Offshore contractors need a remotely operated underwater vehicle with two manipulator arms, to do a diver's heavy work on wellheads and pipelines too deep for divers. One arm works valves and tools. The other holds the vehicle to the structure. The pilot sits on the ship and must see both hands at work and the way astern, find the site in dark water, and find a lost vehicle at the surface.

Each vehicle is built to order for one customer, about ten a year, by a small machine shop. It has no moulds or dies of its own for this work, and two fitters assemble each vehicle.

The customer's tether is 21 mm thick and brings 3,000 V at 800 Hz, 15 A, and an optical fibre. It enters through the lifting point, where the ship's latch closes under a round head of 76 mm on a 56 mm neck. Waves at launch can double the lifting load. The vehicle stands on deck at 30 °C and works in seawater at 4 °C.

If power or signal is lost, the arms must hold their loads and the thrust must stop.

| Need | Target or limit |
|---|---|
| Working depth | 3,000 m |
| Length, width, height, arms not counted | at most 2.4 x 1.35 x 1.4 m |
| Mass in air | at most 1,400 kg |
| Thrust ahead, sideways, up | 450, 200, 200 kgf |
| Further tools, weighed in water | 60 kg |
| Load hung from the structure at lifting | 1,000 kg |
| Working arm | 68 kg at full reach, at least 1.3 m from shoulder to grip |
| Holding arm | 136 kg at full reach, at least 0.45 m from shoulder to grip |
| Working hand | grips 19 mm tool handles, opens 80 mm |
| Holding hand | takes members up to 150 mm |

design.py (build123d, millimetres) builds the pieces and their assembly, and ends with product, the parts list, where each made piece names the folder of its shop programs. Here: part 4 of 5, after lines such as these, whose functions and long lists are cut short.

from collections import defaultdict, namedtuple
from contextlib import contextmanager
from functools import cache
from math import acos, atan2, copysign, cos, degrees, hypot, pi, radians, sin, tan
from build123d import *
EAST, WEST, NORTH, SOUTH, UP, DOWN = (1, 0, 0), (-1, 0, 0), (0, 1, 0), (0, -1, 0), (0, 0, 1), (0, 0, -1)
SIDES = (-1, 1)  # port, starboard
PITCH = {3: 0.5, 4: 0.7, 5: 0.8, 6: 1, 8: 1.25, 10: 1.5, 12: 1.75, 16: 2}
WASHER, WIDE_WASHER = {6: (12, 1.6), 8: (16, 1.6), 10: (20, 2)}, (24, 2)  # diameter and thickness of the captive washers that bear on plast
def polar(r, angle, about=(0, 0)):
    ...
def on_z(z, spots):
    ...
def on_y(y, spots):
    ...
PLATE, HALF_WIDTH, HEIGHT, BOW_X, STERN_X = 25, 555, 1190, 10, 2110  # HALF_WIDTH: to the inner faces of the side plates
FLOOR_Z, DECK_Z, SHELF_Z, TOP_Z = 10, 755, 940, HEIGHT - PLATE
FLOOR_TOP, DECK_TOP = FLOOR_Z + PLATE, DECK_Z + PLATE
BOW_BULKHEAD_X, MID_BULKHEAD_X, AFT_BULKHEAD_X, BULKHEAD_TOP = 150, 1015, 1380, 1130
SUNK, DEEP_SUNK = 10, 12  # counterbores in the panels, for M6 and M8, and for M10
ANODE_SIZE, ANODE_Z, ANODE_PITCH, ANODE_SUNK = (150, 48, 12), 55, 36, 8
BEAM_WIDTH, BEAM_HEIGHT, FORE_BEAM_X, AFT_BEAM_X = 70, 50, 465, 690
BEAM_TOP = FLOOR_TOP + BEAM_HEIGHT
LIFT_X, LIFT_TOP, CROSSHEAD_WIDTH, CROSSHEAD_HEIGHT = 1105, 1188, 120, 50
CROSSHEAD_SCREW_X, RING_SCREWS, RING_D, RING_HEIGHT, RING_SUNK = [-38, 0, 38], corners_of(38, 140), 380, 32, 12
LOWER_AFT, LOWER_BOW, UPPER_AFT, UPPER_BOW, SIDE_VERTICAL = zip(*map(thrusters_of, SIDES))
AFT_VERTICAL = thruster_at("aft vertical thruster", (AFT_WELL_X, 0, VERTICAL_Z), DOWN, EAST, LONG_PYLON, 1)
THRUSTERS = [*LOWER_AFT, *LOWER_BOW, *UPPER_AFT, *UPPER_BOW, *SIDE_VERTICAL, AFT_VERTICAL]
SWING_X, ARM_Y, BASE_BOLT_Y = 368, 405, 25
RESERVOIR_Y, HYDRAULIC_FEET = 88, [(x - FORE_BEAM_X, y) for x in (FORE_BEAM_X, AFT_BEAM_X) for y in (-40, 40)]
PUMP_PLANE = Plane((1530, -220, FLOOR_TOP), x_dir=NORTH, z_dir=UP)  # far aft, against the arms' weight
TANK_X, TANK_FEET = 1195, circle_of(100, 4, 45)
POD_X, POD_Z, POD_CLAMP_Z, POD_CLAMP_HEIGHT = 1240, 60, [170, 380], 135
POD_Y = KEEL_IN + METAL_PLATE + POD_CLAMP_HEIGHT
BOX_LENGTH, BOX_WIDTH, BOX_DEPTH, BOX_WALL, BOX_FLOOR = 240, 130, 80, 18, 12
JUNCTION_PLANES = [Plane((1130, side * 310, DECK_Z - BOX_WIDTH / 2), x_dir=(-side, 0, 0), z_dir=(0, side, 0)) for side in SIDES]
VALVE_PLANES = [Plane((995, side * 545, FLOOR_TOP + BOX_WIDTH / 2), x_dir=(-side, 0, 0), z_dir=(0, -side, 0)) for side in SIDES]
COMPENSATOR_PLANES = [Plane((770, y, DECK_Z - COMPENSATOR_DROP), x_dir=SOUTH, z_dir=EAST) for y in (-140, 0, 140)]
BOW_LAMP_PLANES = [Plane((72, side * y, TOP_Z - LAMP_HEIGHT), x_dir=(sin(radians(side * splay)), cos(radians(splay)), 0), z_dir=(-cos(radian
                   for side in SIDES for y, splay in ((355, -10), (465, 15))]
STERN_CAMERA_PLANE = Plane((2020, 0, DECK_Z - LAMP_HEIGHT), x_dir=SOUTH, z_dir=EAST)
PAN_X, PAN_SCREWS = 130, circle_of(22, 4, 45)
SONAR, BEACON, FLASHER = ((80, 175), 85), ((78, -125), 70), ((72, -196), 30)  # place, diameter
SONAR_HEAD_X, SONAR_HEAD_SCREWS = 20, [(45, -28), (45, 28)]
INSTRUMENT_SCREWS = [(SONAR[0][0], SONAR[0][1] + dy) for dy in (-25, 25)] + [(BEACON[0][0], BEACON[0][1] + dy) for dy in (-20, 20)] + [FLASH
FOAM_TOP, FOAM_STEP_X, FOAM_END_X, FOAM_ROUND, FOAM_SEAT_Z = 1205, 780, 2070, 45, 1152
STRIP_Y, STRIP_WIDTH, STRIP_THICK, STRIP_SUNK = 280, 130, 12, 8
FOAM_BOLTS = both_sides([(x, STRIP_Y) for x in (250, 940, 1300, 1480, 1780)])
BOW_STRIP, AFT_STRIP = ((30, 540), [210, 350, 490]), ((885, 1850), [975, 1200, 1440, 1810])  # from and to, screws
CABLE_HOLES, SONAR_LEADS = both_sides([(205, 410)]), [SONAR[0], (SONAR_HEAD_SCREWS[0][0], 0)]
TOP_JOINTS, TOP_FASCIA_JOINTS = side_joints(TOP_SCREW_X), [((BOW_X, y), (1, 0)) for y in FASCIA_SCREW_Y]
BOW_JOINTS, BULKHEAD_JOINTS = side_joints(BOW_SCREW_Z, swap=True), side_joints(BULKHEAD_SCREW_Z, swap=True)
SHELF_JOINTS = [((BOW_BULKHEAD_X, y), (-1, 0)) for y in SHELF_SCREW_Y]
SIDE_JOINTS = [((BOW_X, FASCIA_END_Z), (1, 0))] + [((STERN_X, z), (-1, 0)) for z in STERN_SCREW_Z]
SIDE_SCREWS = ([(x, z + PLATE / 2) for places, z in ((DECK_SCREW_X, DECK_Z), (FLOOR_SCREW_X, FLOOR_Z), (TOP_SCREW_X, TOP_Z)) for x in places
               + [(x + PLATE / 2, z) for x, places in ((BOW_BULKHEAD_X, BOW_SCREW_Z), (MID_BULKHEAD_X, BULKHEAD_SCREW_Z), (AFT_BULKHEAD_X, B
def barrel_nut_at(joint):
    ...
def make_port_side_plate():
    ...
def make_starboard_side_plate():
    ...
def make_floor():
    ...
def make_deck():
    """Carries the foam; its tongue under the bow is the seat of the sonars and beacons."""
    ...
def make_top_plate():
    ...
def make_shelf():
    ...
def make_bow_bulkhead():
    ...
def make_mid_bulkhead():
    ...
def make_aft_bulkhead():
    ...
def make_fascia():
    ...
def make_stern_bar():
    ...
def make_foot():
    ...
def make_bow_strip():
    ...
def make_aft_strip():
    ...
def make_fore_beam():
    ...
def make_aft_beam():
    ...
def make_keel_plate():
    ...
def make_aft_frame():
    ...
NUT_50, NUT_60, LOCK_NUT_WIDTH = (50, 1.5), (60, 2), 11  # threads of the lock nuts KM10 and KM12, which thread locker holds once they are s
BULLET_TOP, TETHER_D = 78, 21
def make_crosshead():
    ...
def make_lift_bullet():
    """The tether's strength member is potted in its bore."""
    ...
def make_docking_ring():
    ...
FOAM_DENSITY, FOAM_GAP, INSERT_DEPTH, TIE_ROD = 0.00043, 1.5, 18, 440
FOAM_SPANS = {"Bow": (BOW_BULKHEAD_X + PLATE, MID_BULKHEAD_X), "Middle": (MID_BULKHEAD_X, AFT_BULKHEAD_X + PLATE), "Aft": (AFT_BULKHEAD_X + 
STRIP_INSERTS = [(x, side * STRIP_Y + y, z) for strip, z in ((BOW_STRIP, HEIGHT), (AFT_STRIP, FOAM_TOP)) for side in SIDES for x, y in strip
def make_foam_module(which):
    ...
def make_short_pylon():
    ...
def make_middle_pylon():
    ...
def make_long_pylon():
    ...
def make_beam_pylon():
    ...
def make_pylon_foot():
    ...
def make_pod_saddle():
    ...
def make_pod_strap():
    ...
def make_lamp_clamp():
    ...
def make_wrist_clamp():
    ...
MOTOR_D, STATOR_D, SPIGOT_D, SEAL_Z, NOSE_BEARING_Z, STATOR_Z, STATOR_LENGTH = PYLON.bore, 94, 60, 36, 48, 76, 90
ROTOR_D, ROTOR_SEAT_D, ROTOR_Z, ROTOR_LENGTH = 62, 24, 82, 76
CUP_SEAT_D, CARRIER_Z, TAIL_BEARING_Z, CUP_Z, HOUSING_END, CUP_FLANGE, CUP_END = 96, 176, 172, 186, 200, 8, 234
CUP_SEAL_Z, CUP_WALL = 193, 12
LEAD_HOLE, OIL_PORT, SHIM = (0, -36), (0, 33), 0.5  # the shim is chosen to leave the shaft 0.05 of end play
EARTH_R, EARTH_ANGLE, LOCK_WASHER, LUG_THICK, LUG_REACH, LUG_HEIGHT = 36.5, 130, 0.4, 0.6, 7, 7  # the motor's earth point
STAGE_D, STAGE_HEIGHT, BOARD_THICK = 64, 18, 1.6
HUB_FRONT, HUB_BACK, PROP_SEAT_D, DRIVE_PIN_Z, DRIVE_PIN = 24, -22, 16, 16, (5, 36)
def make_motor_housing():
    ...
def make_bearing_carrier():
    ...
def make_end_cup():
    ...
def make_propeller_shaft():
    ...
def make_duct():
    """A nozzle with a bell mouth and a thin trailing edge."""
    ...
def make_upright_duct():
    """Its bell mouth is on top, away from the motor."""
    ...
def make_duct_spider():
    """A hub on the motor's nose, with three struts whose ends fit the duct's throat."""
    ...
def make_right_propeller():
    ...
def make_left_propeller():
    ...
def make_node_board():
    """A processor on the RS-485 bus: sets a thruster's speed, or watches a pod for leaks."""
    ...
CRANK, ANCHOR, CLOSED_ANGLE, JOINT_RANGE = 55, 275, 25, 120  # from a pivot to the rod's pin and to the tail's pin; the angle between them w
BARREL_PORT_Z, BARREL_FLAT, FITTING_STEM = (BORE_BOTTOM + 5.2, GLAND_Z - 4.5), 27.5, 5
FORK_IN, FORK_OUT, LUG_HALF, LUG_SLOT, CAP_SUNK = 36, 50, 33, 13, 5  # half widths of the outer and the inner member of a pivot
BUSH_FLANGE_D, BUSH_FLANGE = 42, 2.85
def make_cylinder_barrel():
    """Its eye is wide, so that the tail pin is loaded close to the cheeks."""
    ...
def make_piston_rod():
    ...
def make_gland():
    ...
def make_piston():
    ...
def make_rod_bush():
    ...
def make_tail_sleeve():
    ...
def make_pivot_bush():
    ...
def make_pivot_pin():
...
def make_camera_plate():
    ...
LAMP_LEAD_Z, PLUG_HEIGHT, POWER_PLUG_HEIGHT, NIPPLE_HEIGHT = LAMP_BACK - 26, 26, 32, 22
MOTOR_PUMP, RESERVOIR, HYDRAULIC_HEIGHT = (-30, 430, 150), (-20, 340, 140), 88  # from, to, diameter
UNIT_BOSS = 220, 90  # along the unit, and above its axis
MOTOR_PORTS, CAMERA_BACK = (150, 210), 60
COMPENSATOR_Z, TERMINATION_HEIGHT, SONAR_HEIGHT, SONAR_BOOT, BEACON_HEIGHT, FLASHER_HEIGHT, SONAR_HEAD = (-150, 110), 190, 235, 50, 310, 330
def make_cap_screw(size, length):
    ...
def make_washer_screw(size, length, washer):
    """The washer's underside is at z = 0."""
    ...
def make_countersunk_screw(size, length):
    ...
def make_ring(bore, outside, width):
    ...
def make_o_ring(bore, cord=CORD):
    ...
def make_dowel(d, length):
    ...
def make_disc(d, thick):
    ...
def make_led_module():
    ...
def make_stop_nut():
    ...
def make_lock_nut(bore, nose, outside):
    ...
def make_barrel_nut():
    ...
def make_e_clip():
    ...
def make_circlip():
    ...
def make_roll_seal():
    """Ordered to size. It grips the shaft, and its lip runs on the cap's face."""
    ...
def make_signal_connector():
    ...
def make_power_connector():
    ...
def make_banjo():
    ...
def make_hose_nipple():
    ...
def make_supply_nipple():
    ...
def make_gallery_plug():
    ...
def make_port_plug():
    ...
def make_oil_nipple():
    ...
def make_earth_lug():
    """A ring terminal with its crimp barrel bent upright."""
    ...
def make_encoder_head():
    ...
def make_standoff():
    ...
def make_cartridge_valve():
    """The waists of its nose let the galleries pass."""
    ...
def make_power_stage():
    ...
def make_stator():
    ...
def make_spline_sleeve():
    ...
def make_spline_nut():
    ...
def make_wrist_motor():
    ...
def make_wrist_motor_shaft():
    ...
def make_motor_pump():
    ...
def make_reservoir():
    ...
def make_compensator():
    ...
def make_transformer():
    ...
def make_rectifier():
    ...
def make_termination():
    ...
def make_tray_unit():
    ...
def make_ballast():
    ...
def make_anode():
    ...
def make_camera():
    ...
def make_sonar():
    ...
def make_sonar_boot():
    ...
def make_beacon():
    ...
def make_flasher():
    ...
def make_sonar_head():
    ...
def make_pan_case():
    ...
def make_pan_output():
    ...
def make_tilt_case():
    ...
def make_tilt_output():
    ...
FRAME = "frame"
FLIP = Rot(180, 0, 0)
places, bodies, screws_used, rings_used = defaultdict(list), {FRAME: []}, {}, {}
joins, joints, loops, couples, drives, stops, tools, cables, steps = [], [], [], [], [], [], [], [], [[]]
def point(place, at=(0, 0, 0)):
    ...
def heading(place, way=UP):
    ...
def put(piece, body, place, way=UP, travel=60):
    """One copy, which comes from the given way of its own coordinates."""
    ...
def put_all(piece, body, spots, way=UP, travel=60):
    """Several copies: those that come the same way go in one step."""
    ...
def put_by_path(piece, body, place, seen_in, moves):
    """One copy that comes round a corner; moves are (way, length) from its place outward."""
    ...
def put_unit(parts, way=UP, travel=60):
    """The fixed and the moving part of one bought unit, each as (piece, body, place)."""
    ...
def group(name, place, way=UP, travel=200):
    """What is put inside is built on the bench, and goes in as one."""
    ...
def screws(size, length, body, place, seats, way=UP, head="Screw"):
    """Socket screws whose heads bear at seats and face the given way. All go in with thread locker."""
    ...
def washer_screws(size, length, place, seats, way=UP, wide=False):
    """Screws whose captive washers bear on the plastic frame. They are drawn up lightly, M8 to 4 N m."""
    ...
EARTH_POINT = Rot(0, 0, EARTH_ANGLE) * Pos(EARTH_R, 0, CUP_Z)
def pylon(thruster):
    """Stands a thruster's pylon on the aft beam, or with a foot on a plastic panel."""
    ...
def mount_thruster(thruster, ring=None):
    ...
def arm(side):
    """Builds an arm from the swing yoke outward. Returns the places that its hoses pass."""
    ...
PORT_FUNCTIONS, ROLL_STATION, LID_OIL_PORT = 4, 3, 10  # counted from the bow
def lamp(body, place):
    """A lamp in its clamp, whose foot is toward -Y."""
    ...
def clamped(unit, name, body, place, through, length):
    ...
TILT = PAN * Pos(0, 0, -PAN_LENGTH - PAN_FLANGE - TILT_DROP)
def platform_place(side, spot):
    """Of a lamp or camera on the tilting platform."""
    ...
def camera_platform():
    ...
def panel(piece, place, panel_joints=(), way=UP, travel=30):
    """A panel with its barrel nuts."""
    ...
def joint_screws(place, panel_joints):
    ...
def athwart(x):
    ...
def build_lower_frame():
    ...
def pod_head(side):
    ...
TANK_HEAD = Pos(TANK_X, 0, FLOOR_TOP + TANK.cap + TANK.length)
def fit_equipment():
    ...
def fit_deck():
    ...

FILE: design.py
def fit_bow():
    here = Location()
    camera_platform()
    washer_screws(6, 25, Pos(PAN_X, 0, DECK_TOP - SUNK), on_z(0, PAN_SCREWS))
    put("Sonar head", FRAME, Pos(SONAR_HEAD_X, 0, DECK_TOP))
    panel("Bow bulkhead", athwart(BOW_BULKHEAD_X), BOW_JOINTS, NORTH)
    panel("Shelf", Pos(0, 0, SHELF_Z), SHELF_JOINTS, WEST)
    joint_screws(Pos(0, 0, SHELF_Z), SHELF_JOINTS)
    sonar = Pos(*SONAR[0], DECK_TOP)
    put_unit([("Sonar", FRAME, sonar), ("Sonar boot", FRAME, sonar * Pos(0, 0, SONAR_HEIGHT))], travel=200)
    put("Beacon", FRAME, Pos(*BEACON[0], DECK_TOP), travel=200)
    put("Flasher", FRAME, Pos(*FLASHER[0], DECK_TOP), travel=200)
    washer_screws(6, 35, here, on_z(DECK_Z, INSTRUMENT_SCREWS), DOWN)
    panel("Top plate", Pos(0, 0, TOP_Z), TOP_JOINTS + TOP_FASCIA_JOINTS)
    for k, plane in enumerate(BOW_LAMP_PLANES, 1):
        clamped(lamp, f"bow lamp {k}", FRAME, plane.location, PLATE - SUNK, 30)


def fit_buoyancy():
    here, rings = Location(), {}
    for piece, x, thrusters in (("Mid bulkhead", MID_BULKHEAD_X, SIDE_VERTICAL), ("Aft bulkhead", AFT_BULKHEAD_X, [AFT_VERTICAL])):
        with group(piece.lower() + " with pylons", here, UP, 500):
            panel(piece, athwart(x), BULKHEAD_JOINTS)
            rings.update({thruster.name: pylon(thruster) for thruster in thrusters})
    mount_thruster(AFT_VERTICAL, rings[AFT_VERTICAL.name])
    for which in FOAM_SPANS:
        put(f"{which} buoyancy", FRAME, here, travel=500)
    put_all("Large washer", FRAME, [Pos(x, y, FOAM_SEAT_Z) for x, y in FOAM_BOLTS])
    put_all("Tie rod", FRAME, [Pos(x, y, DECK_Z - 21) for x, y in FOAM_BOLTS], travel=TIE_ROD + 40)
    put_all("Stop nut M12", FRAME, [Pos(x, y, FOAM_SEAT_Z + 3) for x, y in FOAM_BOLTS])
    for x, y in FOAM_BOLTS:
        for piece, z in (("Washer M12", DECK_Z), ("Stop nut M12", DECK_Z - 2.5)):
            put_by_path(piece, FRAME, Pos(x, y, z) * FLIP, here, [(DOWN, 24), ((0, y, 0), 320)])
    for thruster in SIDE_VERTICAL:
        mount_thruster(thruster, rings[thruster.name])


def close_frame():
    here = Location()
    sides = [Plane.XZ.offset(HALF_WIDTH).location, Plane.XZ.offset(-HALF_WIDTH - PLATE).location]
    for side, place in zip(SIDES, sides):
        with group(f"side {side}", here, (0, side, 0), 60):
            put("Port side plate" if side < 0 else "Starboard side plate", FRAME, place * Pos(0, 0, PLATE * (side > 0)))
            put_all("Barrel nut", FRAME, [place * Pos(*barrel_nut_at(one)) for one in SIDE_JOINTS], travel=30)
        washer_screws(8, 55, here, on_y(side * (HALF_WIDTH + PLATE - SUNK), SIDE_SCREWS), (0, side, 0))
        anode = Plane((FORE_BEAM_X, side * (HALF_WIDTH + PLATE), ANODE_Z), x_dir=EAST, z_dir=(0, side, 0)).location
        put("Anode", FRAME, anode, travel=20)
        screws(8, 45, FRAME, anode, [(k * ANODE_PITCH / 2, 0, ANODE_SIZE[2] - ANODE_SUNK) for k in SIDES])
    put("Fascia", FRAME, athwart(BOW_X - PLATE), DOWN)
    put("Stern bar", FRAME, athwart(STERN_X))
    joint_screws(Pos(0, 0, TOP_Z), TOP_FASCIA_JOINTS)
    for place in sides:
        joint_screws(place, SIDE_JOINTS)
    for piece, strip, z in (("Bow strip", BOW_STRIP, HEIGHT), ("Aft strip", AFT_STRIP, FOAM_TOP)):
        put_all(piece, FRAME, [Pos(0, side * STRIP_Y, z) for side in SIDES])
    washer_screws(6, 20, Pos(0, 0, STRIP_THICK - STRIP_SUNK), STRIP_INSERTS)
    lift = Pos(LIFT_X, 0, LIFT_TOP)
    put("Docking ring", FRAME, lift, travel=100)
    washer_screws(8, 35, lift, on_z(RING_HEIGHT - RING_SUNK, RING_SCREWS))


# ======================================================================== cables and hoses

HERE, BLACK_SHEATH = Location(), "black rubber"
FEED_D, THRUSTER_LEAD_D, LEAD_D, SENSOR_LEAD_D, WIRE_D, MAIN_HOSE_D, HOSE_D, BEND = 14, 10, 7, 4, 1.3, 12, 5, 3.3  # BEND: the radius of a bend, in diameters
LID_Y, LANE_Z = JUNCTION_PLANES[1].origin.Y + BOX_DEPTH + LID_THICK + PLUG_HEIGHT, DECK_Z - 12
POD_TOP, TANK_TOP = POD_Z + 2 * POD.cap + POD.length + PLUG_HEIGHT, FLOOR_TOP + 2 * TANK.cap + TANK.length
BANJO_TOP, BANJO_EYE = BARREL_FLAT + 13, BARREL_FLAT + 8.5
GAP_Y = FORK_IN - 3.2  # a hose passes between a barrel and a cheek
LAST_TIE_X, DRAIN_X, DRAIN_LANE_Z = 470, 580, 224  # of the arms' hoses on the frame
Loop = namedtuple("Loop", "centre r start end")  # an arc in the vehicle's (x, z), from angle to angle
SHOULDER_LOOPS = dict(zip(SIDES, (Loop((405, 340), 35, 15, 165), Loop((355, 355), 55, 20, 160))))  # the large arm's hoses slide in its links, so this loop serves elbow and wrist too
PLATFORM_LOOPS, TILT_LOOP = [Loop((270, 550), 35, 30, -150), Loop((340, 480), 45, 60, -180)], Loop((275, 580), 35, 30, -170)  # lamp, camera; tilt actuator


def cable(d, *runs, finish=BLACK_SHEATH):
    """Each run is (body, place, corners): straight from corner to corner, tied to its body or guided in it. From one run to the next the cable hangs free."""
    through = []
    for body, place, corners in runs:
        corners = [Vector(corner) for corner in corners]
        legs = [(b - a).normalized() for a, b in zip(corners, corners[1:])]
        spots = [(corners[0], legs[0])]
        for corner, before, after in zip(corners[1:], legs, legs[1:]):
            cut = BEND * d * tan(radians(before.get_angle(after)) / 2)
            spots += [(corner - before * cut, before), (corner + after * cut, after)]
        for at, way in spots + [(corners[-1], legs[-1])]:
            spot = point(place, tuple(at))
            if not through or (Vector(spot) - Vector(through[-1][1])).length > 2:
                through.append([body, spot, heading(place, tuple(way))])
    cables.append({"d": d, "finish": finish, "through": through})


def tied(side, *corners):
    """A run along the frame, written for the starboard side."""
    return FRAME, HERE, [(x, side * y, z) for x, y, z in corners]


def service_loop(body, y, loop):
    """Runs that aren't tied: the cable bows out along the loop, and so has the length for its joints' furthest pose."""
    centre, r, start, end = loop
    return [(body, HERE, on_y(y, [polar(r, angle + ahead, centre) for ahead in (0, copysign(1, end - start))])) for angle in (start, (start + end) / 2, end)]


def plugged(place, z, length, side=1):
    """The last two corners of a lead that goes into a plug at z on the axis of place, as tied() takes them."""
    return [(at.X, side * at.Y, at.Z) for at in ((place * Pos(0, 0, z + more)).position for more in (length, 0))]


def lid_port(column, upper, y):
    """Out of a junction box's lid as far as y; the columns count from the bow."""
    x, z = JUNCTION_PLANES[1].origin.X + LID_PORTS[column][0], JUNCTION_PLANES[1].origin.Z + LID_PORTS[-upper][1]
    return [(x, LID_Y, z), (x, y, z)]


def pod_port(k, z):
    return [(POD_X + POD_PORTS[k][0], POD_Y + POD_PORTS[k][1], height) for height in (POD_TOP, z)]


def tank_port(k, z):
    return [(TANK_X + TANK_PORTS[k][0], TANK_PORTS[k][1], height) for height in (TANK_TOP + POWER_PLUG_HEIGHT, z)]


def thruster_plug(thrusters, side, length):
    return plugged(thrusters[side > 0].plane.location, CUP_END + POWER_PLUG_HEIGHT, length, side)


def run_power(side):
    lead = lambda d, *corners: cable(d, tied(side, *corners))
    lead(FEED_D, *tank_port(4, 570), (1147, 510, 570), *lid_port(3, False, 510)[::-1])
    lead(LEAD_D, *tank_port(3, 550), *pod_port(6, 550)[::-1])
    lead(LEAD_D, *pod_port(2, 540), (1113, 455, 540), *lid_port(2, False, 455)[::-1])
    lead(THRUSTER_LEAD_D, *lid_port(5, False, 505), (1330, 505, 640), (1500, 505, 640), *thruster_plug(UPPER_AFT, side, 18))
    lead(THRUSTER_LEAD_D, *lid_port(4, False, 485), (1181, 485, 480), (1370, 450, 330), (1520, 450, 330), *thruster_plug(LOWER_AFT, side, 22))
    lead(THRUSTER_LEAD_D, *lid_port(1, False, 475), (1079, 475, 500), (960, 220, 490), (565, 220, 490), *thruster_plug(LOWER_BOW, side, 36))
    lead(THRUSTER_LEAD_D, *lid_port(0, False, 465), (960, 465, 667), (960, 225, 715), (275, 213, 715), *thruster_plug(UPPER_BOW, side, 36))
    lead(THRUSTER_LEAD_D, *lid_port(3, True, 505), (760, 505, 713), *thruster_plug(SIDE_VERTICAL, side, 100))
    for k, plane in enumerate(BOW_LAMP_PLANES[2 * (side > 0):][:2]):
        lane, (x, y) = 241 - 8 * k, CABLE_HOLES[1]
        x, y = x + 9 - 18 * k, y - 4 + 8 * k
        lead(LEAD_D, *lid_port(k, True, 455 + 10 * k), (985 - 9 * k, 455 + 10 * k, 713), (985 - 9 * k, lane, LANE_Z), (290, lane, LANE_Z), (x, lane, LANE_Z - 18), (x, y, LANE_Z - 18), (x, y, 900),
             *plugged(plane.location * FLIP, -LAMP_LEAD_Z, 75, side))


def run_platform(side):
    """The leads of the lamp and the camera on the tilting platform hang in a loop behind it."""
    starts = [[*lid_port(2, True, 475), (945, 475, 700), (945, 225, LANE_Z - 12), (900, 225, LANE_Z), (380, 225, LANE_Z), (380, 70, LANE_Z - 12), (300, 70, LANE_Z - 12)],
              [*pod_port(4, 590), (1000, 215, 590), (930, 205, LANE_Z), (400, 205, LANE_Z), (400, 110, 700), (330, 110, 700)]]
    for corners, loop, spot, back in zip(starts, PLATFORM_LOOPS, CLAMP_SPOTS, (LAMP_LEAD_Z, -CAMERA_BACK)):
        cable(LEAD_D, tied(side, *corners), *service_loop("pan head", side * corners[-1][1], loop), ("camera platform", platform_place(-side, spot), [(0, 0, back - 25), (0, 0, back)]))


def run_instruments():
    lead = lambda side, *corners: cable(LEAD_D, tied(side, *corners))
    ahead = lambda k, z, y: [*pod_port(k, z), (1010, y, z), (930, y, LANE_Z - 12), (360, y, LANE_Z - 12)]
    for k, (x, y) in zip((3, 5), SONAR_LEADS):
        lead(1, *ahead(k, 550 + 10 * k, 190 + 12 * k), (x + 100, y + 60, LANE_Z - 12), (x, y + 60, LANE_Z - 12), (x, y, LANE_Z - 12), (x, y, DECK_TOP))
    lead(-1, *ahead(3, 580, 226), (330, 0, LANE_Z - 12), (PAN_X + 33, 0, LANE_Z - 12))
    cable(LEAD_D, tied(-1, *ahead(5, 600, 250), (360, 20, 690), (335, 20, 690)), *service_loop("pan head", -20, TILT_LOOP), ("pan head", TILT, [(-TILT_CASE[0] / 2 - 20, 0, 95), (-TILT_CASE[0] / 2, 0, 95)]))
    lead(-1, *pod_port(0, 655), (1480, 300, 660), (1540, 200, LANE_Z - 12), (1870, 200, LANE_Z - 12), *plugged(STERN_CAMERA_PLANE.location * FLIP, CAMERA_BACK, 60))
    cable(LEAD_D, (FRAME, HERE, [*pod_port(7, 610), *[(x, -y, z) for x, y, z in pod_port(7, 610)[::-1]]]))
    cable(THRUSTER_LEAD_D, tied(-1, *lid_port(5, True, 465), (1330, 465, 700), (1370, 350, 690), (1520, 350, 690), *plugged(AFT_VERTICAL.plane.location, CUP_END + POWER_PLUG_HEIGHT, 120)))
    for side, plane in zip(SIDES, VALVE_PLANES):
        plug = plugged(plane.location * Pos(*MANIFOLD_PORT), BOX_DEPTH + MANIFOLD_THICK + PLUG_HEIGHT, 30, side)
        lead(side, *pod_port(1, 535), (1263, 440, 535), (1100, 440, 520), (*plug[0][:2], 450), *plug)


def run_hydraulics():
    axis_z, reservoir_end = BEAM_TOP + HYDRAULIC_HEIGHT, FORE_BEAM_X + RESERVOIR[1]
    (x0, x1), z0 = (VALVE_PLANES[1].origin.X + end * (BOX_LENGTH / 2 + NIPPLE_HEIGHT) for end in SIDES), VALVE_PLANES[1].origin.Z - STATION_Y
    return_y, pressure_y = (VALVE_PLANES[1].origin.Y - BOX_DEPTH - z for z in GALLERIES)
    pump_x, pump_z, feed_y, suction_x = PUMP_PLANE.origin.X, FLOOR_TOP + HYDRAULIC_HEIGHT, PUMP_PLANE.origin.Y + UNIT_BOSS[0], FORE_BEAM_X + UNIT_BOSS[0]
    hose = lambda side, *corners: cable(MAIN_HOSE_D, tied(side, *corners))
    cable(FEED_D, tied(1, *tank_port(2, 600), (pump_x, feed_y, 600), (pump_x, feed_y, pump_z + UNIT_BOSS[1])))
    for side, y, z in ((1, 180, 250), (-1, -115, 260)):
        hose(side, (x1, pressure_y, z0), (x1 + 20, pressure_y, z0), (1240, 455, z0), (1330, 455, z0), (1400, 390, 220), (1480, 390, 220), (1495, 280, z), (1495, y, z), (pump_x - 15, y, pump_z + 53))
    hose(1, (x0, return_y, z0), (775, return_y, z0), (775, 300, z0), (775, 220, axis_z), (775, RESERVOIR_Y + 40, axis_z))
    hose(-1, (x0, return_y, z0), (785, return_y, z0), (785, 260, z0 - 20), (1005, 260, 140), (1005, -RESERVOIR_Y, 140), (900, -RESERVOIR_Y, axis_z), (reservoir_end, -RESERVOIR_Y, axis_z))
    hose(1, (suction_x, RESERVOIR_Y, axis_z + UNIT_BOSS[1]), (suction_x, RESERVOIR_Y, 305), (1000, RESERVOIR_Y, 305), (1000, 208, 300), (1340, 208, 300), (1400, 260, 300), (pump_x + 15, 260, 300),
         (pump_x + 15, 150, 300), (pump_x + 15, 150, pump_z + 53))


def run_compensation(side):
    """A hose to every oil-filled housing keeps it a little above the sea's pressure."""
    (x, y, z), out = COMPENSATOR_PLANES[2].origin, 975
    into = lambda thrusters, length: plugged(thrusters[side > 0].plane.location * Pos(*OIL_PORT), CUP_END + NIPPLE_HEIGHT, length, side)
    valve_port = plugged(VALVE_PLANES[side > 0].location * Pos(*MANIFOLD_OIL_PORT), BOX_DEPTH + MANIFOLD_THICK + NIPPLE_HEIGHT, 30, side)
    lid_x, _, lid_z = lid_port(LID_OIL_PORT - len(LID_PORTS) // 2, True, 0)[0]
    ways = [(270, [(*valve_port[0][:2], 420), *valve_port]),
            (212, [(930, 212, 505), (550, 212, 505), *into(LOWER_BOW, 60)]),
            (470, [(1181, 470, 465), (1370, 440, 315), (1520, 440, 315), *into(LOWER_AFT, 40)]),
            (450, [(1330, 450, 600), (1500, 445, 600), *into(UPPER_AFT, 40)]),
            (440, [(1000, 530, 735), (lid_x, 530, 735), (lid_x, 490, lid_z), (lid_x, LID_Y - PLUG_HEIGHT + NIPPLE_HEIGHT, lid_z)]),
            (490, [(800, 490, 700), *into(SIDE_VERTICAL, 60)]),
            (220, [(940, 220, 700), (262, 205, 700), *into(UPPER_BOW, 65)]),
            (280, [(1000, 280, 605), (1330, 290, 605), (1380, 300, 675), (1520, 300, 675), *into([AFT_VERTICAL] * 2, 90)])]
    for k, (turn_y, onward) in enumerate(ways[:len(ways) - (side > 0)]):
        level = z - 42 + 12 * k
        cable(HOSE_D, tied(side, (x + COMPENSATOR_Z[1], y, level), (out, y, level), (out, turn_y, level), *onward))


def run_tank_compensation():
    (x, y, z), (port_x, port_y) = COMPENSATOR_PLANES[1].origin, TANK_OIL_PORT
    cable(HOSE_D, tied(1, (x + COMPENSATOR_Z[1], y, z), (LIFT_X - 42, y, z)))
    cable(HOSE_D, tied(1, (x + COMPENSATOR_Z[1], y - 30, z), (960, y - 30, z), (TANK_X + port_x, port_y, z), (TANK_X + port_x, port_y, TANK_TOP + NIPPLE_HEIGHT)))


def from_valve(side, station, k, lane, x_end):
    """From a service port, forward along the side plate and in over the arm's base; lane is across the arm."""
    valve = VALVE_PLANES[1].origin
    x, y, z, outer, inner = valve.X + STATIONS[station], valve.Y - BOX_DEPTH - SERVICE_PORTS[k], 206 + 6 * k, 500 + 6 * station, ARM_Y - side * lane
    return tied(side, (x, y, valve.Z + BOX_WIDTH / 2 + NIPPLE_HEIGHT), (x, y, z), (x, outer, z), (x_end + 130, outer, z), (x_end + 40, inner, z), (x_end, inner, z + 45 * (x_end < 480)))


def over_shoulder(side, lane):
    return service_loop(FRAME, side * ARM_Y - lane, SHOULDER_LOOPS[side])


def to_arm(side, station, k, lane):
    return from_valve(side, station, k, lane, LAST_TIE_X), *over_shoulder(side, lane)


def from_reservoir(side, lane):
    """A wrist's drain: over the keel plate, and in over the arm's base."""
    inner, rise = ARM_Y - side * lane, DRAIN_LANE_Z - BEAM_TOP - HYDRAULIC_HEIGHT
    wall = side * RESERVOIR_Y + (RESERVOIR[2] ** 2 / 4 - rise ** 2) ** 0.5
    return tied(side, (DRAIN_X, wall, DRAIN_LANE_Z), (DRAIN_X, inner, DRAIN_LANE_Z), (LAST_TIE_X + 30, inner, DRAIN_LANE_Z), (LAST_TIE_X, inner, DRAIN_LANE_Z + 35)), *over_shoulder(side, lane)


def into_barrel(name, at, k, way=None):
    """To the banjo k of a cylinder: from straight above it, or round the barrel on the side that way gives."""
    z = BARREL_PORT_Z[k]
    corners = [(0, way * GAP_Y, z), (BANJO_EYE, way * GAP_Y, z), (BANJO_EYE, way * 7.5, z)] if way else [(BANJO_TOP + 2.2, 0, z), (BANJO_TOP, 0, z)]
    return f"{name} barrel", at[name.split()[-1].replace("pitch", "wrist") + " cylinder"], corners


def barrel_side(at, cylinder_name, link, y):
    """Which side of a barrel lies toward y of its link."""
    return 1 if Vector(heading(at[cylinder_name], NORTH)).dot(Vector(heading(at[link], (0, y, 0)))) > 0 else -1


def wrist_ports():
    """(angle about the wrist's axis, z) of the motor's two banjos and the jaws' two."""
    return [(angle, -MOTOR_FLANGE / 2) for angle in MOTOR_PORTS] + [(180, z) for z in GALLERY_Z]


def into_wrist(body, place, angle, z):
    top = WRIST_PORT_FLAT + 13
    lane = top + BEND * HOSE_D + 6 * sum(z > other for other in WRIST_PORT_Z)
    return body, place, [(*polar(lane, angle), -MOTOR_FLANGE - 25), (*polar(lane, angle), z), (*polar(top, angle), z)]


def run_swing_hoses(side, at):
    """The banjos of both swing cylinders face to port, so the starboard hoses cross over their base."""
    up, barrel = barrel_side(at, "swing cylinder", "base", 1), f"{'starboard' if side > 0 else 'port'} swing barrel"
    for k, z in enumerate(BARREL_PORT_Z):
        body, place, (*start, (_, y, height), _, _) = from_valve(side, 0, k, 0, 0)
        x = (at["swing cylinder"] * Pos(BANJO_TOP + 22, 0, z)).position.X
        onward = [(x, y, height), (x, ARM_Y - 30, height)] if side > 0 else [(x + 50, y, height)]
        cable(HOSE_D, (body, place, start + onward), (barrel, at["swing cylinder"], [(BANJO_TOP + 22, up * 45, z), (BANJO_TOP + 22, 0, z), (BANJO_TOP, 0, z)]))

def run_port_arm(at):
    for k, y in enumerate((-GAP_Y, GAP_Y)):
        x = SHOULDER_TAIL[0] - BARREL_PORT_Z[k] - 35
        boom = ("port boom", at["shoulder"], [(45, y, 65), (45, y, BOOM_TOP - ARM_WEB - 4), (x, y, BOOM_TOP - ARM_WEB - 4)])
        cable(HOSE_D, *to_arm(-1, 1, k, y), boom, into_barrel("port shoulder", at, k, barrel_side(at, "shoulder cylinder", "shoulder", y)))
    by_pivot = lambda y: ("port boom", at["shoulder"], [(45, y, 70), (45, y, 50), (65, y, 50)])
    for n, (angle, z) in enumerate(wrist_ports()):
        y = (10, -20, -6, -14)[n]
        cable(HOSE_D, *to_arm(-1, 2 + n // 2, n % 2, y), by_pivot(y), into_wrist("port boom", at["wrist"], angle, z))
    cable(HOSE_D, *from_reservoir(-1, 2), by_pivot(2), into_wrist("port boom", at["wrist"], 180, DRAIN_Z))


def through_roll(at, column, row):
    """In at the cover's slot, and along the hollow shaft into the forearm."""
    z = COVER_Z - COVER_SLOT_Z - row
    return "elbow", at["roll"], [(-62, column, z), (row, column, z), (row, column, ROLL_Z0)]


def run_starboard_arm(at):
    roof, shoulder, forearm, floor = ARM_TOP - ARM_WEB - 3.2, at["shoulder"], at["forearm"], ROLL_FACE + FOREARM_FLOOR - FOREARM
    inside = lambda y, x1: [(22, y, 72), (40, y, roof), (x1, y, roof)]
    out_at_elbow = lambda y: ("upper arm", shoulder, inside(y, UPPER_ARM - 45) + [(UPPER_ARM - 38, y, roof + 18)])
    for k, way in enumerate(SIDES):
        x = SHOULDER_TAIL[0] - BARREL_PORT_Z[k] - 25
        cable(HOSE_D, *to_arm(1, 1, k, 3 * way), ("upper arm", shoulder, inside(3 * way, x)), into_barrel("starboard shoulder", at, k))
        y = way * GAP_Y
        cable(HOSE_D, *to_arm(1, 2, k, y), ("upper arm", shoulder, inside(y, ELBOW_TAIL[0] + BARREL_PORT_Z[k] - 30)), into_barrel("elbow", at, k, barrel_side(at, "elbow cylinder", "shoulder", y)))
        y, top = -27.3 + 5.4 * k, ROLL_PORT_FLAT + 13
        body, place, corners = out_at_elbow(y)
        banjo = ("elbow", at["roll"], [(-75, top - 30, -55), (-55, top + 17 + 6 * k, -55), (0, top + 17 + 6 * k, -55), (0, top + 17 + 6 * k, ROLL_PORT_Z[k]), (0, top, ROLL_PORT_Z[k])])
        cable(HOSE_D, *to_arm(1, ROLL_STATION, k, y), (body, place, corners), banjo)
        row, y = -2.7, (-16.5, 16.5)[k]
        below = ("forearm", forearm, [(floor - 60, way * 2.7, row), (floor + 15, way * 2.7, row), (floor + 15, way * 2.7, -60 - 8 * k), (-ANCHOR + BARREL_PORT_Z[k] - 45, 0, -68 - 22 * k)])
        cable(HOSE_D, *to_arm(1, 4, k, y), out_at_elbow(y), through_roll(at, -way * 2.7, row), below, into_barrel("wrist pitch", at, k))
    for n, (angle, z) in enumerate(wrist_ports()):
        y, column, lane, high = (-11, 21.9, 11, 27.3)[n], (-8.1, 8.1, -2.7, 2.7)[n], (-27, 27, -21.5, 21.5)[n], FOREARM_TOP - ARM_WEB - 3.2
        above = ("forearm", forearm, [(floor - 60, column, 2.7), (floor + 15, column, 2.7), (floor + 15, column, high + 1), (floor + 70, lane, high), (-50, lane, high), (-30, lane, high + 25)])
        cable(HOSE_D, *to_arm(1, 5 + n // 2, n % 2, y), out_at_elbow(y), through_roll(at, -column, 2.7), above, into_wrist("wrist", at["wrist"], angle, z))
    y, low, column, row = -27.3, roof - 5.5, -8.1, -2.7  # the drain passes the elbow's barrel under the other hoses
    under = ("upper arm", shoulder, [(16, y, 71), (37, y, low), (340, y, low), (400, -GAP_Y, roof), *out_at_elbow(-GAP_Y)[2][-2:]])
    beside = ("forearm", forearm, [(floor - 60, column, row), (floor + 15, column, row), (floor + 15, -GAP_Y, 20), (floor + 70, -GAP_Y, high), (-50, -GAP_Y, high), (-30, -GAP_Y, high + 25)])
    cable(HOSE_D, *from_reservoir(1, -GAP_Y - 6), under, through_roll(at, -column, row), beside, into_wrist("wrist", at["wrist"], 180, DRAIN_Z))


def run_encoders(at):
    """One bus goes from head to head along the large arm."""
    top, out = FORK_OUT + 7, FORK_OUT + 7 + BEND * SENSOR_LEAD_D
    lead = lambda *runs: cable(SENSOR_LEAD_D, *runs)
    shoulder, forearm, roof = at["shoulder"], at["forearm"], ARM_TOP - ARM_WEB - 3
    lead(tied(1, *pod_port(0, 525), (1330, 470, 525), (1100, 545, 218), (560, 545, 218), (SWING_X + ENCODER_R + 60, ARM_Y, 218), (SWING_X + ENCODER_R, ARM_Y, 218), (SWING_X + ENCODER_R, ARM_Y, SHOULDER_Z + top)))
    lead((FRAME, at["base"], [(-ENCODER_R, top, 0), (-ENCODER_R, top + 20, 0)]), ("upper arm", shoulder, [(ENCODER_R, out, 70), (ENCODER_R, out, 0), (ENCODER_R, top, 0)]))
    x0, x1 = ENCODER_R, UPPER_ARM - ENCODER_R
    lead(("upper arm", shoulder, [(x0, top, 0), (x0, out, 0), (x0 + 10, out, -55), (x0 + 30, GAP_Y, -55), (x0 + 90, GAP_Y, -42), (x1 - 90, GAP_Y, -42), (x1 - 50, GAP_Y, -55), (x1 - 30, out, -55), (x1, out, 0), (x1, top, 0)]))
    floor = ROLL_FACE + FOREARM_FLOOR - FOREARM
    lead(("upper arm", shoulder, [(x1, top, 0), (x1, out, 0), (x1 - 20, out, 65), (x1 - 20, 30, 65)]), through_roll(at, -8, -2.7),
         ("forearm", forearm, [(floor - 60, 8, -2.7), (floor + 14, 8, -2.7), (floor + 14, 14, -38), (floor + 70, GAP_Y, -38), (-110, GAP_Y, -38), (-80, GAP_Y, -55), (-60, out, -55), (-ENCODER_R, out, 0), (-ENCODER_R, top, 0)]))
    *_, ((x, y, z), _, _) = through_roll(at, -8, -2.7)
    cable(2, ("elbow", at["roll"], [(-20, -14, COVER_Z - RESOLVER_Z - RESOLVER[2]), (-20, -14, z - 2), (x + 5, -14, z - 2), (x - 8, y, z)]))  # the resolver joins the bus
    lead(("forearm", forearm, [(-ENCODER_R, top, 0), (-ENCODER_R, out, 0), (-ENCODER_R, out, 40)]), ("wrist", at["wrist"], [(-75, 0, -45), (-75, 0, -MOTOR_FLANGE / 2), (-WRIST_D / 2, 0, -MOTOR_FLANGE / 2)]))


def wire(place, *corners, d=WIRE_D, body=FRAME, cores=1, finish="#c02018 rubber"):
    """A loom inside a housing, from one plug to the next; single cores lie side by side along X."""
    for k in range(cores):
        cable(d, (body, place * Pos((2 * k + 1 - cores) * 0.8 * d, 0, 0), corners), finish=finish)


def bridge(start, end, z):
    return [start, (*start[:2], z), (*end[:2], z), end]


def earth_wire(place, start, lug, z):
    """From a connector's earth pin to the lug of the earth point at lug."""
    wire(place, *bridge(start, tuple((lug * Pos(0, LUG_REACH, LOCK_WASHER + LUG_HEIGHT)).position), z), finish="green and yellow rubber")


def wire_thruster(place):
    inlet, plugs, loom, side = CUP_END - CUP_WALL, CUP_Z + STAGE_HEIGHT + BOARD_THICK + 7, CUP_END - CUP_WALL - 4.5, CUP_Z + 7
    into_stage = lambda angle: [(*polar(37.5, angle), side), (*polar(STAGE_D / 2, angle), side)]
    wire(place, *bridge((-6, 4, inlet), (NODE_PLUGS["bus"][0], 4, plugs), loom))
    wire(place, *bridge((6, 0, inlet), into_stage(0)[0], loom), into_stage(0)[1])
    wire(place, *bridge((0, NODE_PLUGS["stage"][1], plugs), into_stage(250)[0], loom), into_stage(250)[1])
    wire(place, (*polar(37.5, 270), STATOR_Z + STATOR_LENGTH), *into_stage(270), cores=3)
    earth_wire(place, (0, 6, inlet), EARTH_POINT, loom)


def wire_pod(side):
    place, (half, depth, tall) = pod_head(side) * Pos(0, 0, -VESSEL_SPIGOT), (TRAY_UNIT_SIZE[0] / 2, *TRAY_UNIT_SIZE[1:])
    for k, (x, y) in enumerate(POD_PORTS):
        y, z, edge = side * y, -TRAY_UNITS["Converter" if k in (2, 6) else "Multiplexer"] + 4 * k - 14, copysign(half + 20, x)
        way = [(x, y, z), (x, -depth, z)] if y < -depth else [(x, y, -14), (edge, min(y, 12), -40), (edge, -22, z), (copysign(half, x), -22, z)]
        wire(place, (x, y, VESSEL_SPIGOT + POD.cap - 11), *way)
    low, high, (x, z) = tall / 2 - TRAY_UNITS["Converter"], -tall / 2 - TRAY_UNITS["Multiplexer"], (-NODE_PLUGS["bus"][0], 4 - TRAY_BOARD_Z)
    wire(place, (0, -22, low), (0, -22, high))
    probe = NODE_PLUGS["stage"][1] - TRAY_BOARD_Z
    wire(place, (0, TRAY_THICK + STANDOFF + BOARD_THICK + 7, probe), (0, 27, probe), (0, 27, 2 * VESSEL_SPIGOT - POD.length), cores=2)  # the leak probe ends on the pod's floor
    earth_wire(place, (POD_PORTS[6][0] - 2.5, side * POD_PORTS[6][1], VESSEL_SPIGOT + POD.cap - 11), Pos(*POD_EARTH) * FLIP, -15)
    wire(place, (x, TRAY_THICK + STANDOFF + BOARD_THICK + 7, z), (x, 27, z), (half + 20, 27, z), (half + 20, -20, z), (40, -20, z), (40, -20, high))


def wire_tank():
    rectifier, coils = -VESSEL_SPIGOT - 32, VESSEL_SPIGOT + 310 - TANK.length
    wire(TANK_HEAD, (LIFT_X - TANK_X, 0, TANK.cap - 16), (LIFT_X - TANK_X, 0, coils), d=8)
    earth_wire(TANK_HEAD, (LIFT_X - TANK_X, 6.5, TANK.cap - 16), Pos(*TANK_EARTH, -VESSEL_SPIGOT) * FLIP, -VESSEL_SPIGOT - 20)
    wire(TANK_HEAD, (0, 0, coils), (0, 0, -VESSEL_SPIGOT - 45), d=8)
    for x, y in TANK_PORTS:
        wire(TANK_HEAD, (x, y, TANK.cap - 12), (x, y, rectifier), (min(x, 45), copysign(40, y), rectifier) if abs(y) > 1 else (RECTIFIER_SIZE[0] / 2, 0, rectifier), d=5)


def wire_boxes(side):
    valves, junction, board = VALVE_PLANES[side > 0].location, JUNCTION_PLANES[side > 0].location, BOX_FLOOR + STANDOFF + BOX_BOARD[2]
    wire(valves, *bridge((*MANIFOLD_PORT, BOX_DEPTH + MANIFOLD_THICK - 11), (*BUS_PLUG, board + 11), BOX_DEPTH - 9), d=2.5)
    for station, (x, y) in zip(STATIONS, VALVE_PLUGS):
        wire(valves, (x, y, board + 7), (x, y, BOX_DEPTH - 20), (station, STATION_Y + 12.5, BOX_DEPTH - 20), cores=3)
    earth_wire(junction, (-side * LID_PORTS[3][0], LID_PORTS[3][1] + 3.5, BOX_DEPTH + LID_THICK - 11), Pos(0, 0, BOX_DEPTH) * FLIP, BOX_DEPTH - 13)
    thrusters, lamps = [1, 0, 4, 5, 9, 11], [6, 7, 8]
    leads = [(3, stud, 10, 3) for stud in JUNCTION_STUDS] + [(2, BUS_INLET, 11, 2)] + [(port, outlet, 12, 2) for port, outlet in zip(thrusters, THRUSTER_OUTLETS)]
    for k, (port, plug, height, d) in enumerate(leads + [(port, outlet, 7, WIRE_D) for port, outlet in zip(lamps + thrusters, BUS_OUTLETS)]):
        x, y = LID_PORTS[port]
        wire(junction, *bridge((-side * x, y, BOX_DEPTH + LID_THICK - 11), (*plug, board + height), 44 + 1.7 * k), d=d)


def run_cables(arms):
    cable(TETHER_D, tied(1, (LIFT_X, 0, TANK_TOP + TERMINATION_HEIGHT), (LIFT_X, 0, LIFT_TOP + BULLET_TOP)), tied(1, (LIFT_X + 70, 80, 1355), (LIFT_X + 90, 103, 1355)),
          tied(1, (LIFT_X + 600, 740, 1180), (LIFT_X + 630, 780, 1150)), finish="#f2b400 rubber")
    wire_tank()
    for thruster in THRUSTERS:
        wire_thruster(thruster.plane.location)
    for side in SIDES:
        wire_pod(side)
        wire_boxes(side)
        run_power(side)
        run_compensation(side)
        run_platform(side)
        run_swing_hoses(side, arms[side])
    run_instruments()
    run_hydraulics()
    run_tank_compensation()
    run_port_arm(arms[-1])
    run_starboard_arm(arms[1])
    run_encoders(arms[1])


def lay_out():
    build_lower_frame()
    arms = {side: arm(side) for side in SIDES}
    for thruster in LOWER_AFT + LOWER_BOW:
        mount_thruster(thruster)
    fit_equipment()
    fit_deck()
    fit_bow()
    fit_buoyancy()
    close_frame()
    run_cables(arms)


# ======================================================================== the product

ALUMINIUM, STAINLESS, BRONZE = "aluminium 6061-T6", "stainless steel 316", "phosphor bronze"
PIN_STEEL = "stainless steel 17-4PH"  # bar and billet bought aged to H1025: 35 HRC and a yield of 1000 MPa at least
WHITE, BLACK, ANODISED, HARD_ANODISED, YELLOW = "#eceee6 plastic", "black plastic", "#17181a anodised aluminium", "#3c3e44 anodised aluminium", "#f2c200 paint"


def made(material, finish, *names, **more):
    return {name: {"folder": name.lower().replace(" ", "_"), "material": material, "finish": finish, **more} for name in names}


def thread(male, size, start, end):
    d, pitch = size if isinstance(size, tuple) else (size, PITCH[size])
    return {"male": male, "d": d, "pitch": pitch, "from": list(start), "to": list(end)}


def axial(male, size, z0, z1, spots=((0, 0),)):
    return [thread(male, size, (x, y, z0), (x, y, z1)) for x, y in spots]


def bought(name, finish, material=None, grams=None, threads=None):
    return {key: value for key, value in dict(bought=name, finish=finish, material=material, grams=grams, threads=threads).items() if value}


def screw_entry(piece, size, length):
    if "asher" not in piece:
        return bought(f"ISO{10642 if 'sunk' in piece else 4762} M{size}x{length}", "stainless steel", STAINLESS)
    d, thick = WIDE_WASHER if "Wide" in piece else WASHER[size]
    return bought(f"socket cap screw M{size}x{length} with captive washer of {d} mm, to ISO 10644", "stainless steel", STAINLESS, threads=axial(True, size, 0, thick - length))


def foam_entry(which):
    x0, x1 = FOAM_SPANS[which]
    inserts = [thread(False, 6, (x, y, z), (x, y, z - INSERT_DEPTH)) for x, y, z in STRIP_INSERTS if x0 < x < x1]
    return bought(f"rigid syntactic buoyancy module for 3000 m, {which.lower()}", YELLOW, "epoxy with hollow glass microspheres", round(make_foam_module(which).volume * FOAM_DENSITY, -2), inserts)


def chain_of(body):
    """The joints from the frame out to a body."""
    return [] if body == FRAME else next(chain_of(one["on"]) + [one["name"]] for one in joints if one["moves"] == body)


def copies(piece, shape):
    return [place * shape for place in places[piece]]


if __name__ == "__main__":
    lay_out()
    assembly = Compound(children=[
        *copies("Floor", make_floor()),  # Floor
        *copies("Barrel nut", make_barrel_nut()),  # Barrel nut
        *copies("Aft beam", make_aft_beam()),  # Aft beam
        *copies("Aft frame", make_aft_frame()),  # Aft frame
        *copies("Keel plate", make_keel_plate()),  # Keel plate
        *copies("Fore beam", make_fore_beam()),  # Fore beam
        *copies("Foot", make_foot()),  # Foot
        *copies("Port swing yoke", make_port_swing_yoke()),  # Port swing yoke
        *copies("Swing yoke", make_swing_yoke()),  # Swing yoke
        *copies("Pivot bush", make_pivot_bush()),  # Pivot bush
        *copies("Piston rod", make_piston_rod()),  # Piston rod
        *copies("Rod bush", make_rod_bush()),  # Rod bush
        *copies("Gland", make_gland()),  # Gland
        *copies("Piston", make_piston()),  # Piston
        *copies("Cylinder barrel", make_cylinder_barrel()),  # Cylinder barrel
        *copies("Tail sleeve", make_tail_sleeve()),  # Tail sleeve
        *copies("Banjo", make_banjo()),  # Banjo
        *copies("Rod pin", make_rod_pin()),  # Rod pin
        *copies("Pin cap", make_pin_cap()),  # Pin cap
        *copies("Arm base", make_arm_base()),  # Arm base
        *copies("Pivot pin", make_pivot_pin()),  # Pivot pin
        *copies("Pivot cap", make_pivot_cap()),  # Pivot cap
        *copies("Tail pin", make_tail_pin()),  # Tail pin
        *copies("Port boom", make_port_boom()),  # Port boom
        *copies("Wrist housing", make_wrist_housing()),  # Wrist housing
        *copies("Wrist clamp", make_wrist_clamp()),  # Wrist clamp
        *copies("Wrist shaft", make_wrist_shaft()),  # Wrist shaft
        *copies("Wrist seal", make_ring(*WRIST_SEAL)),  # Wrist seal
        *copies("Seal energiser", make_o_ring(UNION_ROOT, ENERGISER_CORD)),  # Seal energiser
        *copies("Rotary cap seal", make_ring(*CAP_SEAL)),  # Rotary cap seal
        *copies("Bearing 6912 inner ring", make_ring(60, 74, 13)),  # Bearing 6912 inner ring
        *copies("Bearing 6912 outer ring", make_ring(74.2, 85, 13)),  # Bearing 6912 outer ring
        *copies("Jaw rod", make_jaw_rod()),  # Jaw rod
        *copies("Stop tube", make_stop_tube()),  # Stop tube
        *copies("Lock nut KM12", make_lock_nut(NUT_60[0], 73, 80)),  # Lock nut KM12
        *copies("Wrist motor", make_wrist_motor()),  # Wrist motor
        *copies("Wrist motor shaft", make_wrist_motor_shaft()),  # Wrist motor shaft
        *copies("Finger gripper body", make_finger_gripper_body()),  # Finger gripper body
        *copies("Finger", make_finger()),  # Finger
        *copies("Toe pin", make_dowel(TOE_PIN_D, 2 * LINK_HALF)),  # Toe pin
        *copies("Gripper pin", make_gripper_pin()),  # Gripper pin
        *copies("E-clip", make_e_clip()),  # E-clip
        *copies("Encoder ring", make_ring(BUSH_FLANGE_D + 0.2, 66, 2)),  # Encoder ring
        *copies("Upper arm", make_upper_arm()),  # Upper arm
        *copies("Roll shaft", make_roll_shaft()),  # Roll shaft
        *copies("Roll seal", make_roll_seal()),  # Roll seal
        *copies("Bearing 32010 inner ring", make_ring(50, 66, 20)),  # Bearing 32010 inner ring
        *copies("Bearing 32010 outer ring", make_ring(66.2, 80, 20)),  # Bearing 32010 outer ring
        *copies("Roll cap", make_roll_cap()),  # Roll cap
        *copies("Roll piston", make_roll_piston()),  # Roll piston
        *copies("Circlip", make_circlip()),  # Circlip
        *copies("Spline nut", make_spline_nut()),  # Spline nut
        *copies("Spline sleeve", make_spline_sleeve()),  # Spline sleeve
        *copies("Sleeve pin", make_dowel(*SLEEVE_PIN)),  # Sleeve pin
        *copies("Roll housing", make_roll_housing()),  # Roll housing
        *copies("Guide pin", make_dowel(*GUIDE_PIN)),  # Guide pin
        *copies("Lock nut KM10", make_lock_nut(NUT_50[0], 61, 70)),  # Lock nut KM10
        *copies("Cover seal", make_ring(*COVER_SEAL)),  # Cover seal
        *copies("Resolver rotor", make_ring(RESOLVER[0], 42, RESOLVER[2])),  # Resolver rotor
        *copies("Resolver stator", make_ring(42.6, RESOLVER[1], RESOLVER[2])),  # Resolver stator
        *copies("Sensor cover", make_sensor_cover()),  # Sensor cover
        *copies("Elbow lug", make_elbow_lug()),  # Elbow lug
        *copies("Forearm", make_forearm()),  # Forearm
        *copies("Parallel gripper body", make_parallel_gripper_body()),  # Parallel gripper body
        *copies("Drive link", make_drive_link()),  # Drive link
        *copies("Idler link", make_idler_link()),  # Idler link
        *copies("Parallel jaw", make_parallel_jaw()),  # Parallel jaw
        *copies("Wrist knuckle", make_wrist_knuckle()),  # Wrist knuckle
        *copies("Encoder head", make_encoder_head()),  # Encoder head
        *copies("Middle pylon", make_middle_pylon()),  # Middle pylon
        *copies("Pylon foot", make_pylon_foot()),  # Pylon foot
        *copies("Motor housing", make_motor_housing()),  # Motor housing
        *copies("Shaft seal", make_ring(20, 35, 7)),  # Shaft seal
        *copies("Thruster stator", make_stator()),  # Thruster stator
        *copies("Propeller shaft", make_propeller_shaft()),  # Propeller shaft
        *copies("Thruster rotor", make_ring(ROTOR_SEAT_D, ROTOR_D, ROTOR_LENGTH)),  # Thruster rotor
        *copies("Bearing 6004 inner ring", make_ring(20, 27, 12)),  # Bearing 6004 inner ring
        *copies("Bearing 6004 outer ring", make_ring(27.2, 42, 12)),  # Bearing 6004 outer ring
        *copies("Bearing 6002 inner ring", make_ring(15, 20.4, 9)),  # Bearing 6002 inner ring
        *copies("Bearing 6002 outer ring", make_ring(20.6, 32, 9)),  # Bearing 6002 outer ring
        *copies("Shim", make_ring(26, 31.9, SHIM)),  # Shim
        *copies("Bearing carrier", make_bearing_carrier()),  # Bearing carrier
        *copies("Lock washer M3", make_ring(3.2, 6, LOCK_WASHER)),  # Lock washer M3
        *copies("Earth lug", make_earth_lug()),  # Earth lug
        *copies("Power stage", make_power_stage()),  # Power stage
        *copies("Node board", make_node_board()),  # Node board
        *copies("End cup", make_end_cup()),  # End cup
        *copies("Oil nipple", make_oil_nipple()),  # Oil nipple
        *copies("Power connector", make_power_connector()),  # Power connector
        *copies("Duct spider", make_duct_spider()),  # Duct spider
        *copies("Drive pin", make_dowel(*DRIVE_PIN)),  # Drive pin
        *copies("Left propeller", make_left_propeller()),  # Left propeller
        *copies("Washer M12", make_ring(13, 24, 2.5)),  # Washer M12
        *copies("Stop nut M12", make_stop_nut()),  # Stop nut M12
        *copies("Upright duct", make_upright_duct()),  # Upright duct
        *copies("Duct", make_duct()),  # Duct
        *copies("Right propeller", make_right_propeller()),  # Right propeller
        *copies("Beam pylon", make_beam_pylon()),  # Beam pylon
        *copies("Pod saddle", make_pod_saddle()),  # Pod saddle
        *copies("Pod tube", make_pod_tube()),  # Pod tube
        *copies("Pod bottom", make_pod_bottom()),  # Pod bottom
        *copies("Pod head", make_pod_head()),  # Pod head
        *copies("Signal connector", make_signal_connector()),  # Signal connector
        *copies("Card tray", make_card_tray()),  # Card tray
        *copies("Converter", make_tray_unit()),  # Converter
        *copies("Multiplexer", make_tray_unit()),  # Multiplexer
        *copies("Standoff", make_standoff()),  # Standoff
        *copies("Pod strap", make_pod_strap()),  # Pod strap
        *copies("Tank tube", make_tank_tube()),  # Tank tube
        *copies("Tank bottom", make_tank_bottom()),  # Tank bottom
        *copies("Transformer", make_transformer()),  # Transformer
        *copies("Tank head", make_tank_head()),  # Tank head
        *copies("Rectifier", make_rectifier()),  # Rectifier
        *copies("Tether termination", make_termination()),  # Tether termination
        *copies("Trim weight", make_ballast()),  # Trim weight
        *copies("Hydraulic pump set", make_motor_pump()),  # Hydraulic pump set
        *copies("Oil reservoir", make_reservoir()),  # Oil reservoir
        *copies("Oil box", make_oil_box()),  # Oil box
        *copies("Valve board", make_valve_board()),  # Valve board
        *copies("Box gasket", make_box_gasket()),  # Box gasket
        *copies("Manifold", make_manifold()),  # Manifold
        *copies("Cartridge valve", make_cartridge_valve()),  # Cartridge valve
        *copies("Hose nipple", make_hose_nipple()),  # Hose nipple
        *copies("Port plug", make_port_plug()),  # Port plug
        *copies("Supply nipple", make_supply_nipple()),  # Supply nipple
        *copies("Gallery plug", make_gallery_plug()),  # Gallery plug
        *copies("Roll valve", make_cartridge_valve()),  # Roll valve
        *copies("Deck", make_deck()),  # Deck
        *copies("Short pylon", make_short_pylon()),  # Short pylon
        *copies("Compensator", make_compensator()),  # Compensator
        *copies("Junction board", make_junction_board()),  # Junction board
        *copies("Junction lid", make_junction_lid()),  # Junction lid
        *copies("Camera", make_camera()),  # Camera
        *copies("Lamp clamp", make_lamp_clamp()),  # Lamp clamp
        *copies("Crosshead", make_crosshead()),  # Crosshead
        *copies("Lift bullet", make_lift_bullet()),  # Lift bullet
        *copies("Tilt rotator", make_tilt_case()),  # Tilt rotator
        *copies("Tilt rotator shaft", make_tilt_output()),  # Tilt rotator shaft
        *copies("Pan rotator", make_pan_case()),  # Pan rotator
        *copies("Pan rotator flange", make_pan_output()),  # Pan rotator flange
        *copies("Camera plate", make_camera_plate()),  # Camera plate
        *copies("Lamp housing", make_lamp_housing()),  # Lamp housing
        *copies("LED module", make_led_module()),  # LED module
        *copies("Lamp glass", make_disc(GLASS_D, GLASS_THICK)),  # Lamp glass
        *copies("Lamp bezel", make_lamp_bezel()),  # Lamp bezel
        *copies("Sonar head", make_sonar_head()),  # Sonar head
        *copies("Bow bulkhead", make_bow_bulkhead()),  # Bow bulkhead
        *copies("Shelf", make_shelf()),  # Shelf
        *copies("Sonar", make_sonar()),  # Sonar
        *copies("Sonar boot", make_sonar_boot()),  # Sonar boot
        *copies("Beacon", make_beacon()),  # Beacon
        *copies("Flasher", make_flasher()),  # Flasher
        *copies("Top plate", make_top_plate()),  # Top plate
        *copies("Mid bulkhead", make_mid_bulkhead()),  # Mid bulkhead
        *copies("Long pylon", make_long_pylon()),  # Long pylon
        *copies("Aft bulkhead", make_aft_bulkhead()),  # Aft bulkhead
        *copies("Bow buoyancy", make_foam_module("Bow")),  # Bow buoyancy
        *copies("Middle buoyancy", make_foam_module("Middle")),  # Middle buoyancy
        *copies("Aft buoyancy", make_foam_module("Aft")),  # Aft buoyancy
        *copies("Large washer", make_ring(13, 37, 3)),  # Large washer
        *copies("Tie rod", make_dowel(12, TIE_ROD)),  # Tie rod
        *copies("Port side plate", make_port_side_plate()),  # Port side plate
        *copies("Anode", make_anode()),  # Anode
        *copies("Starboard side plate", make_starboard_side_plate()),  # Starboard side plate
        *copies("Fascia", make_fascia()),  # Fascia
        *copies("Stern bar", make_stern_bar()),  # Stern bar
        *copies("Bow strip", make_bow_strip()),  # Bow strip
        *copies("Aft strip", make_aft_strip()),  # Aft strip
        *copies("Docking ring", make_docking_ring()),  # Docking ring
        *copies("O-ring 19x3", make_o_ring(19)),  # O-ring 19x3
        *copies("O-ring 40x3", make_o_ring(40)),  # O-ring 40x3
        *copies("O-ring 45x3", make_o_ring(45)),  # O-ring 45x3
        *copies("O-ring 49x3", make_o_ring(49)),  # O-ring 49x3
        *copies("O-ring 55x3", make_o_ring(55)),  # O-ring 55x3
        *copies("O-ring 80x3", make_o_ring(80)),  # O-ring 80x3
        *copies("O-ring 91x3", make_o_ring(91)),  # O-ring 91x3
        *copies("O-ring 105x3", make_o_ring(105)),  # O-ring 105x3

        *copies("O-ring 157x3", make_o_ring(157)),  # O-ring 157x3
        *copies("O-ring 287x3", make_o_ring(287)),  # O-ring 287x3
        *copies("Screw M3x6", make_cap_screw(3, 6)),  # Screw M3x6
        *copies("Screw M3x25", make_cap_screw(3, 25)),  # Screw M3x25
        *copies("Screw M4x16", make_cap_screw(4, 16)),  # Screw M4x16
        *copies("Screw M5x12", make_cap_screw(5, 12)),  # Screw M5x12
        *copies("Screw M5x16", make_cap_screw(5, 16)),  # Screw M5x16
        *copies("Screw M5x20", make_cap_screw(5, 20)),  # Screw M5x20
        *copies("Screw M5x25", make_cap_screw(5, 25)),  # Screw M5x25
        *copies("Screw M5x30", make_cap_screw(5, 30)),  # Screw M5x30
        *copies("Countersunk screw M5x30", make_countersunk_screw(5, 30)),  # Countersunk screw M5x30
        *copies("Screw M5x50", make_cap_screw(5, 50)),  # Screw M5x50
        *copies("Screw M6x16", make_cap_screw(6, 16)),  # Screw M6x16
        *copies("Countersunk screw M6x20", make_countersunk_screw(6, 20)),  # Countersunk screw M6x20
        *copies("Screw M6x20", make_cap_screw(6, 20)),  # Screw M6x20
        *copies("Washer screw M6x20", make_washer_screw(6, 20, WASHER[6])),  # Washer screw M6x20
        *copies("Washer screw M6x25", make_washer_screw(6, 25, WASHER[6])),  # Washer screw M6x25
        *copies("Screw M6x30", make_cap_screw(6, 30)),  # Screw M6x30
        *copies("Washer screw M6x30", make_washer_screw(6, 30, WASHER[6])),  # Washer screw M6x30
        *copies("Washer screw M6x35", make_washer_screw(6, 35, WASHER[6])),  # Washer screw M6x35
        *copies("Screw M6x45", make_cap_screw(6, 45)),  # Screw M6x45
        *copies("Screw M8x16", make_cap_screw(8, 16)),  # Screw M8x16
        *copies("Countersunk screw M8x20", make_countersunk_screw(8, 20)),  # Countersunk screw M8x20
        *copies("Screw M8x25", make_cap_screw(8, 25)),  # Screw M8x25
        *copies("Countersunk screw M8x25", make_countersunk_screw(8, 25)),  # Countersunk screw M8x25
        *copies("Screw M8x30", make_cap_screw(8, 30)),  # Screw M8x30
        *copies("Washer screw M8x30", make_washer_screw(8, 30, WASHER[8])),  # Washer screw M8x30
        *copies("Wide washer screw M8x35", make_washer_screw(8, 35, WIDE_WASHER)),  # Wide washer screw M8x35
        *copies("Screw M8x35", make_cap_screw(8, 35)),  # Screw M8x35
        *copies("Washer screw M8x35", make_washer_screw(8, 35, WASHER[8])),  # Washer screw M8x35
        *copies("Screw M8x45", make_cap_screw(8, 45)),  # Screw M8x45
        *copies("Washer screw M8x55", make_washer_screw(8, 55, WASHER[8])),  # Washer screw M8x55
        *copies("Screw M8x70", make_cap_screw(8, 70)),  # Screw M8x70
        *copies("Screw M10x30", make_cap_screw(10, 30)),  # Screw M10x30
        *copies("Countersunk screw M10x35", make_countersunk_screw(10, 35)),  # Countersunk screw M10x35
        *copies("Screw M10x35", make_cap_screw(10, 35)),  # Screw M10x35
        *copies("Washer screw M10x35", make_washer_screw(10, 35, WASHER[10])),  # Washer screw M10x35
        *copies("Screw M10x70", make_cap_screw(10, 70)),  # Screw M10x70
        *copies("Screw M12x35", make_cap_screw(12, 35)),  # Screw M12x35
        *copies("Screw M12x65", make_cap_screw(12, 65)),  # Screw M12x65
    ])

    STEEL = "stainless steel"
    MOTOR = "frameless brushless motor 500 V DC 3 kW, 14 N m, oil cooled, with Hall encoder"
    SPLINE = "helical spline lead screw and flanged nut, 62 mm, lead 48"
    WRIST_MOTOR = "hydraulic gerotor motor 80 cm3, 207 bar, 205 N m, with resolver"
    PAN_UNIT, TILT_UNIT = (f"subsea {axis} actuator, 24 V 15 W gear motor of 20 N m, oil-filled, with potentiometer" for axis in ("pan", "tilt"))
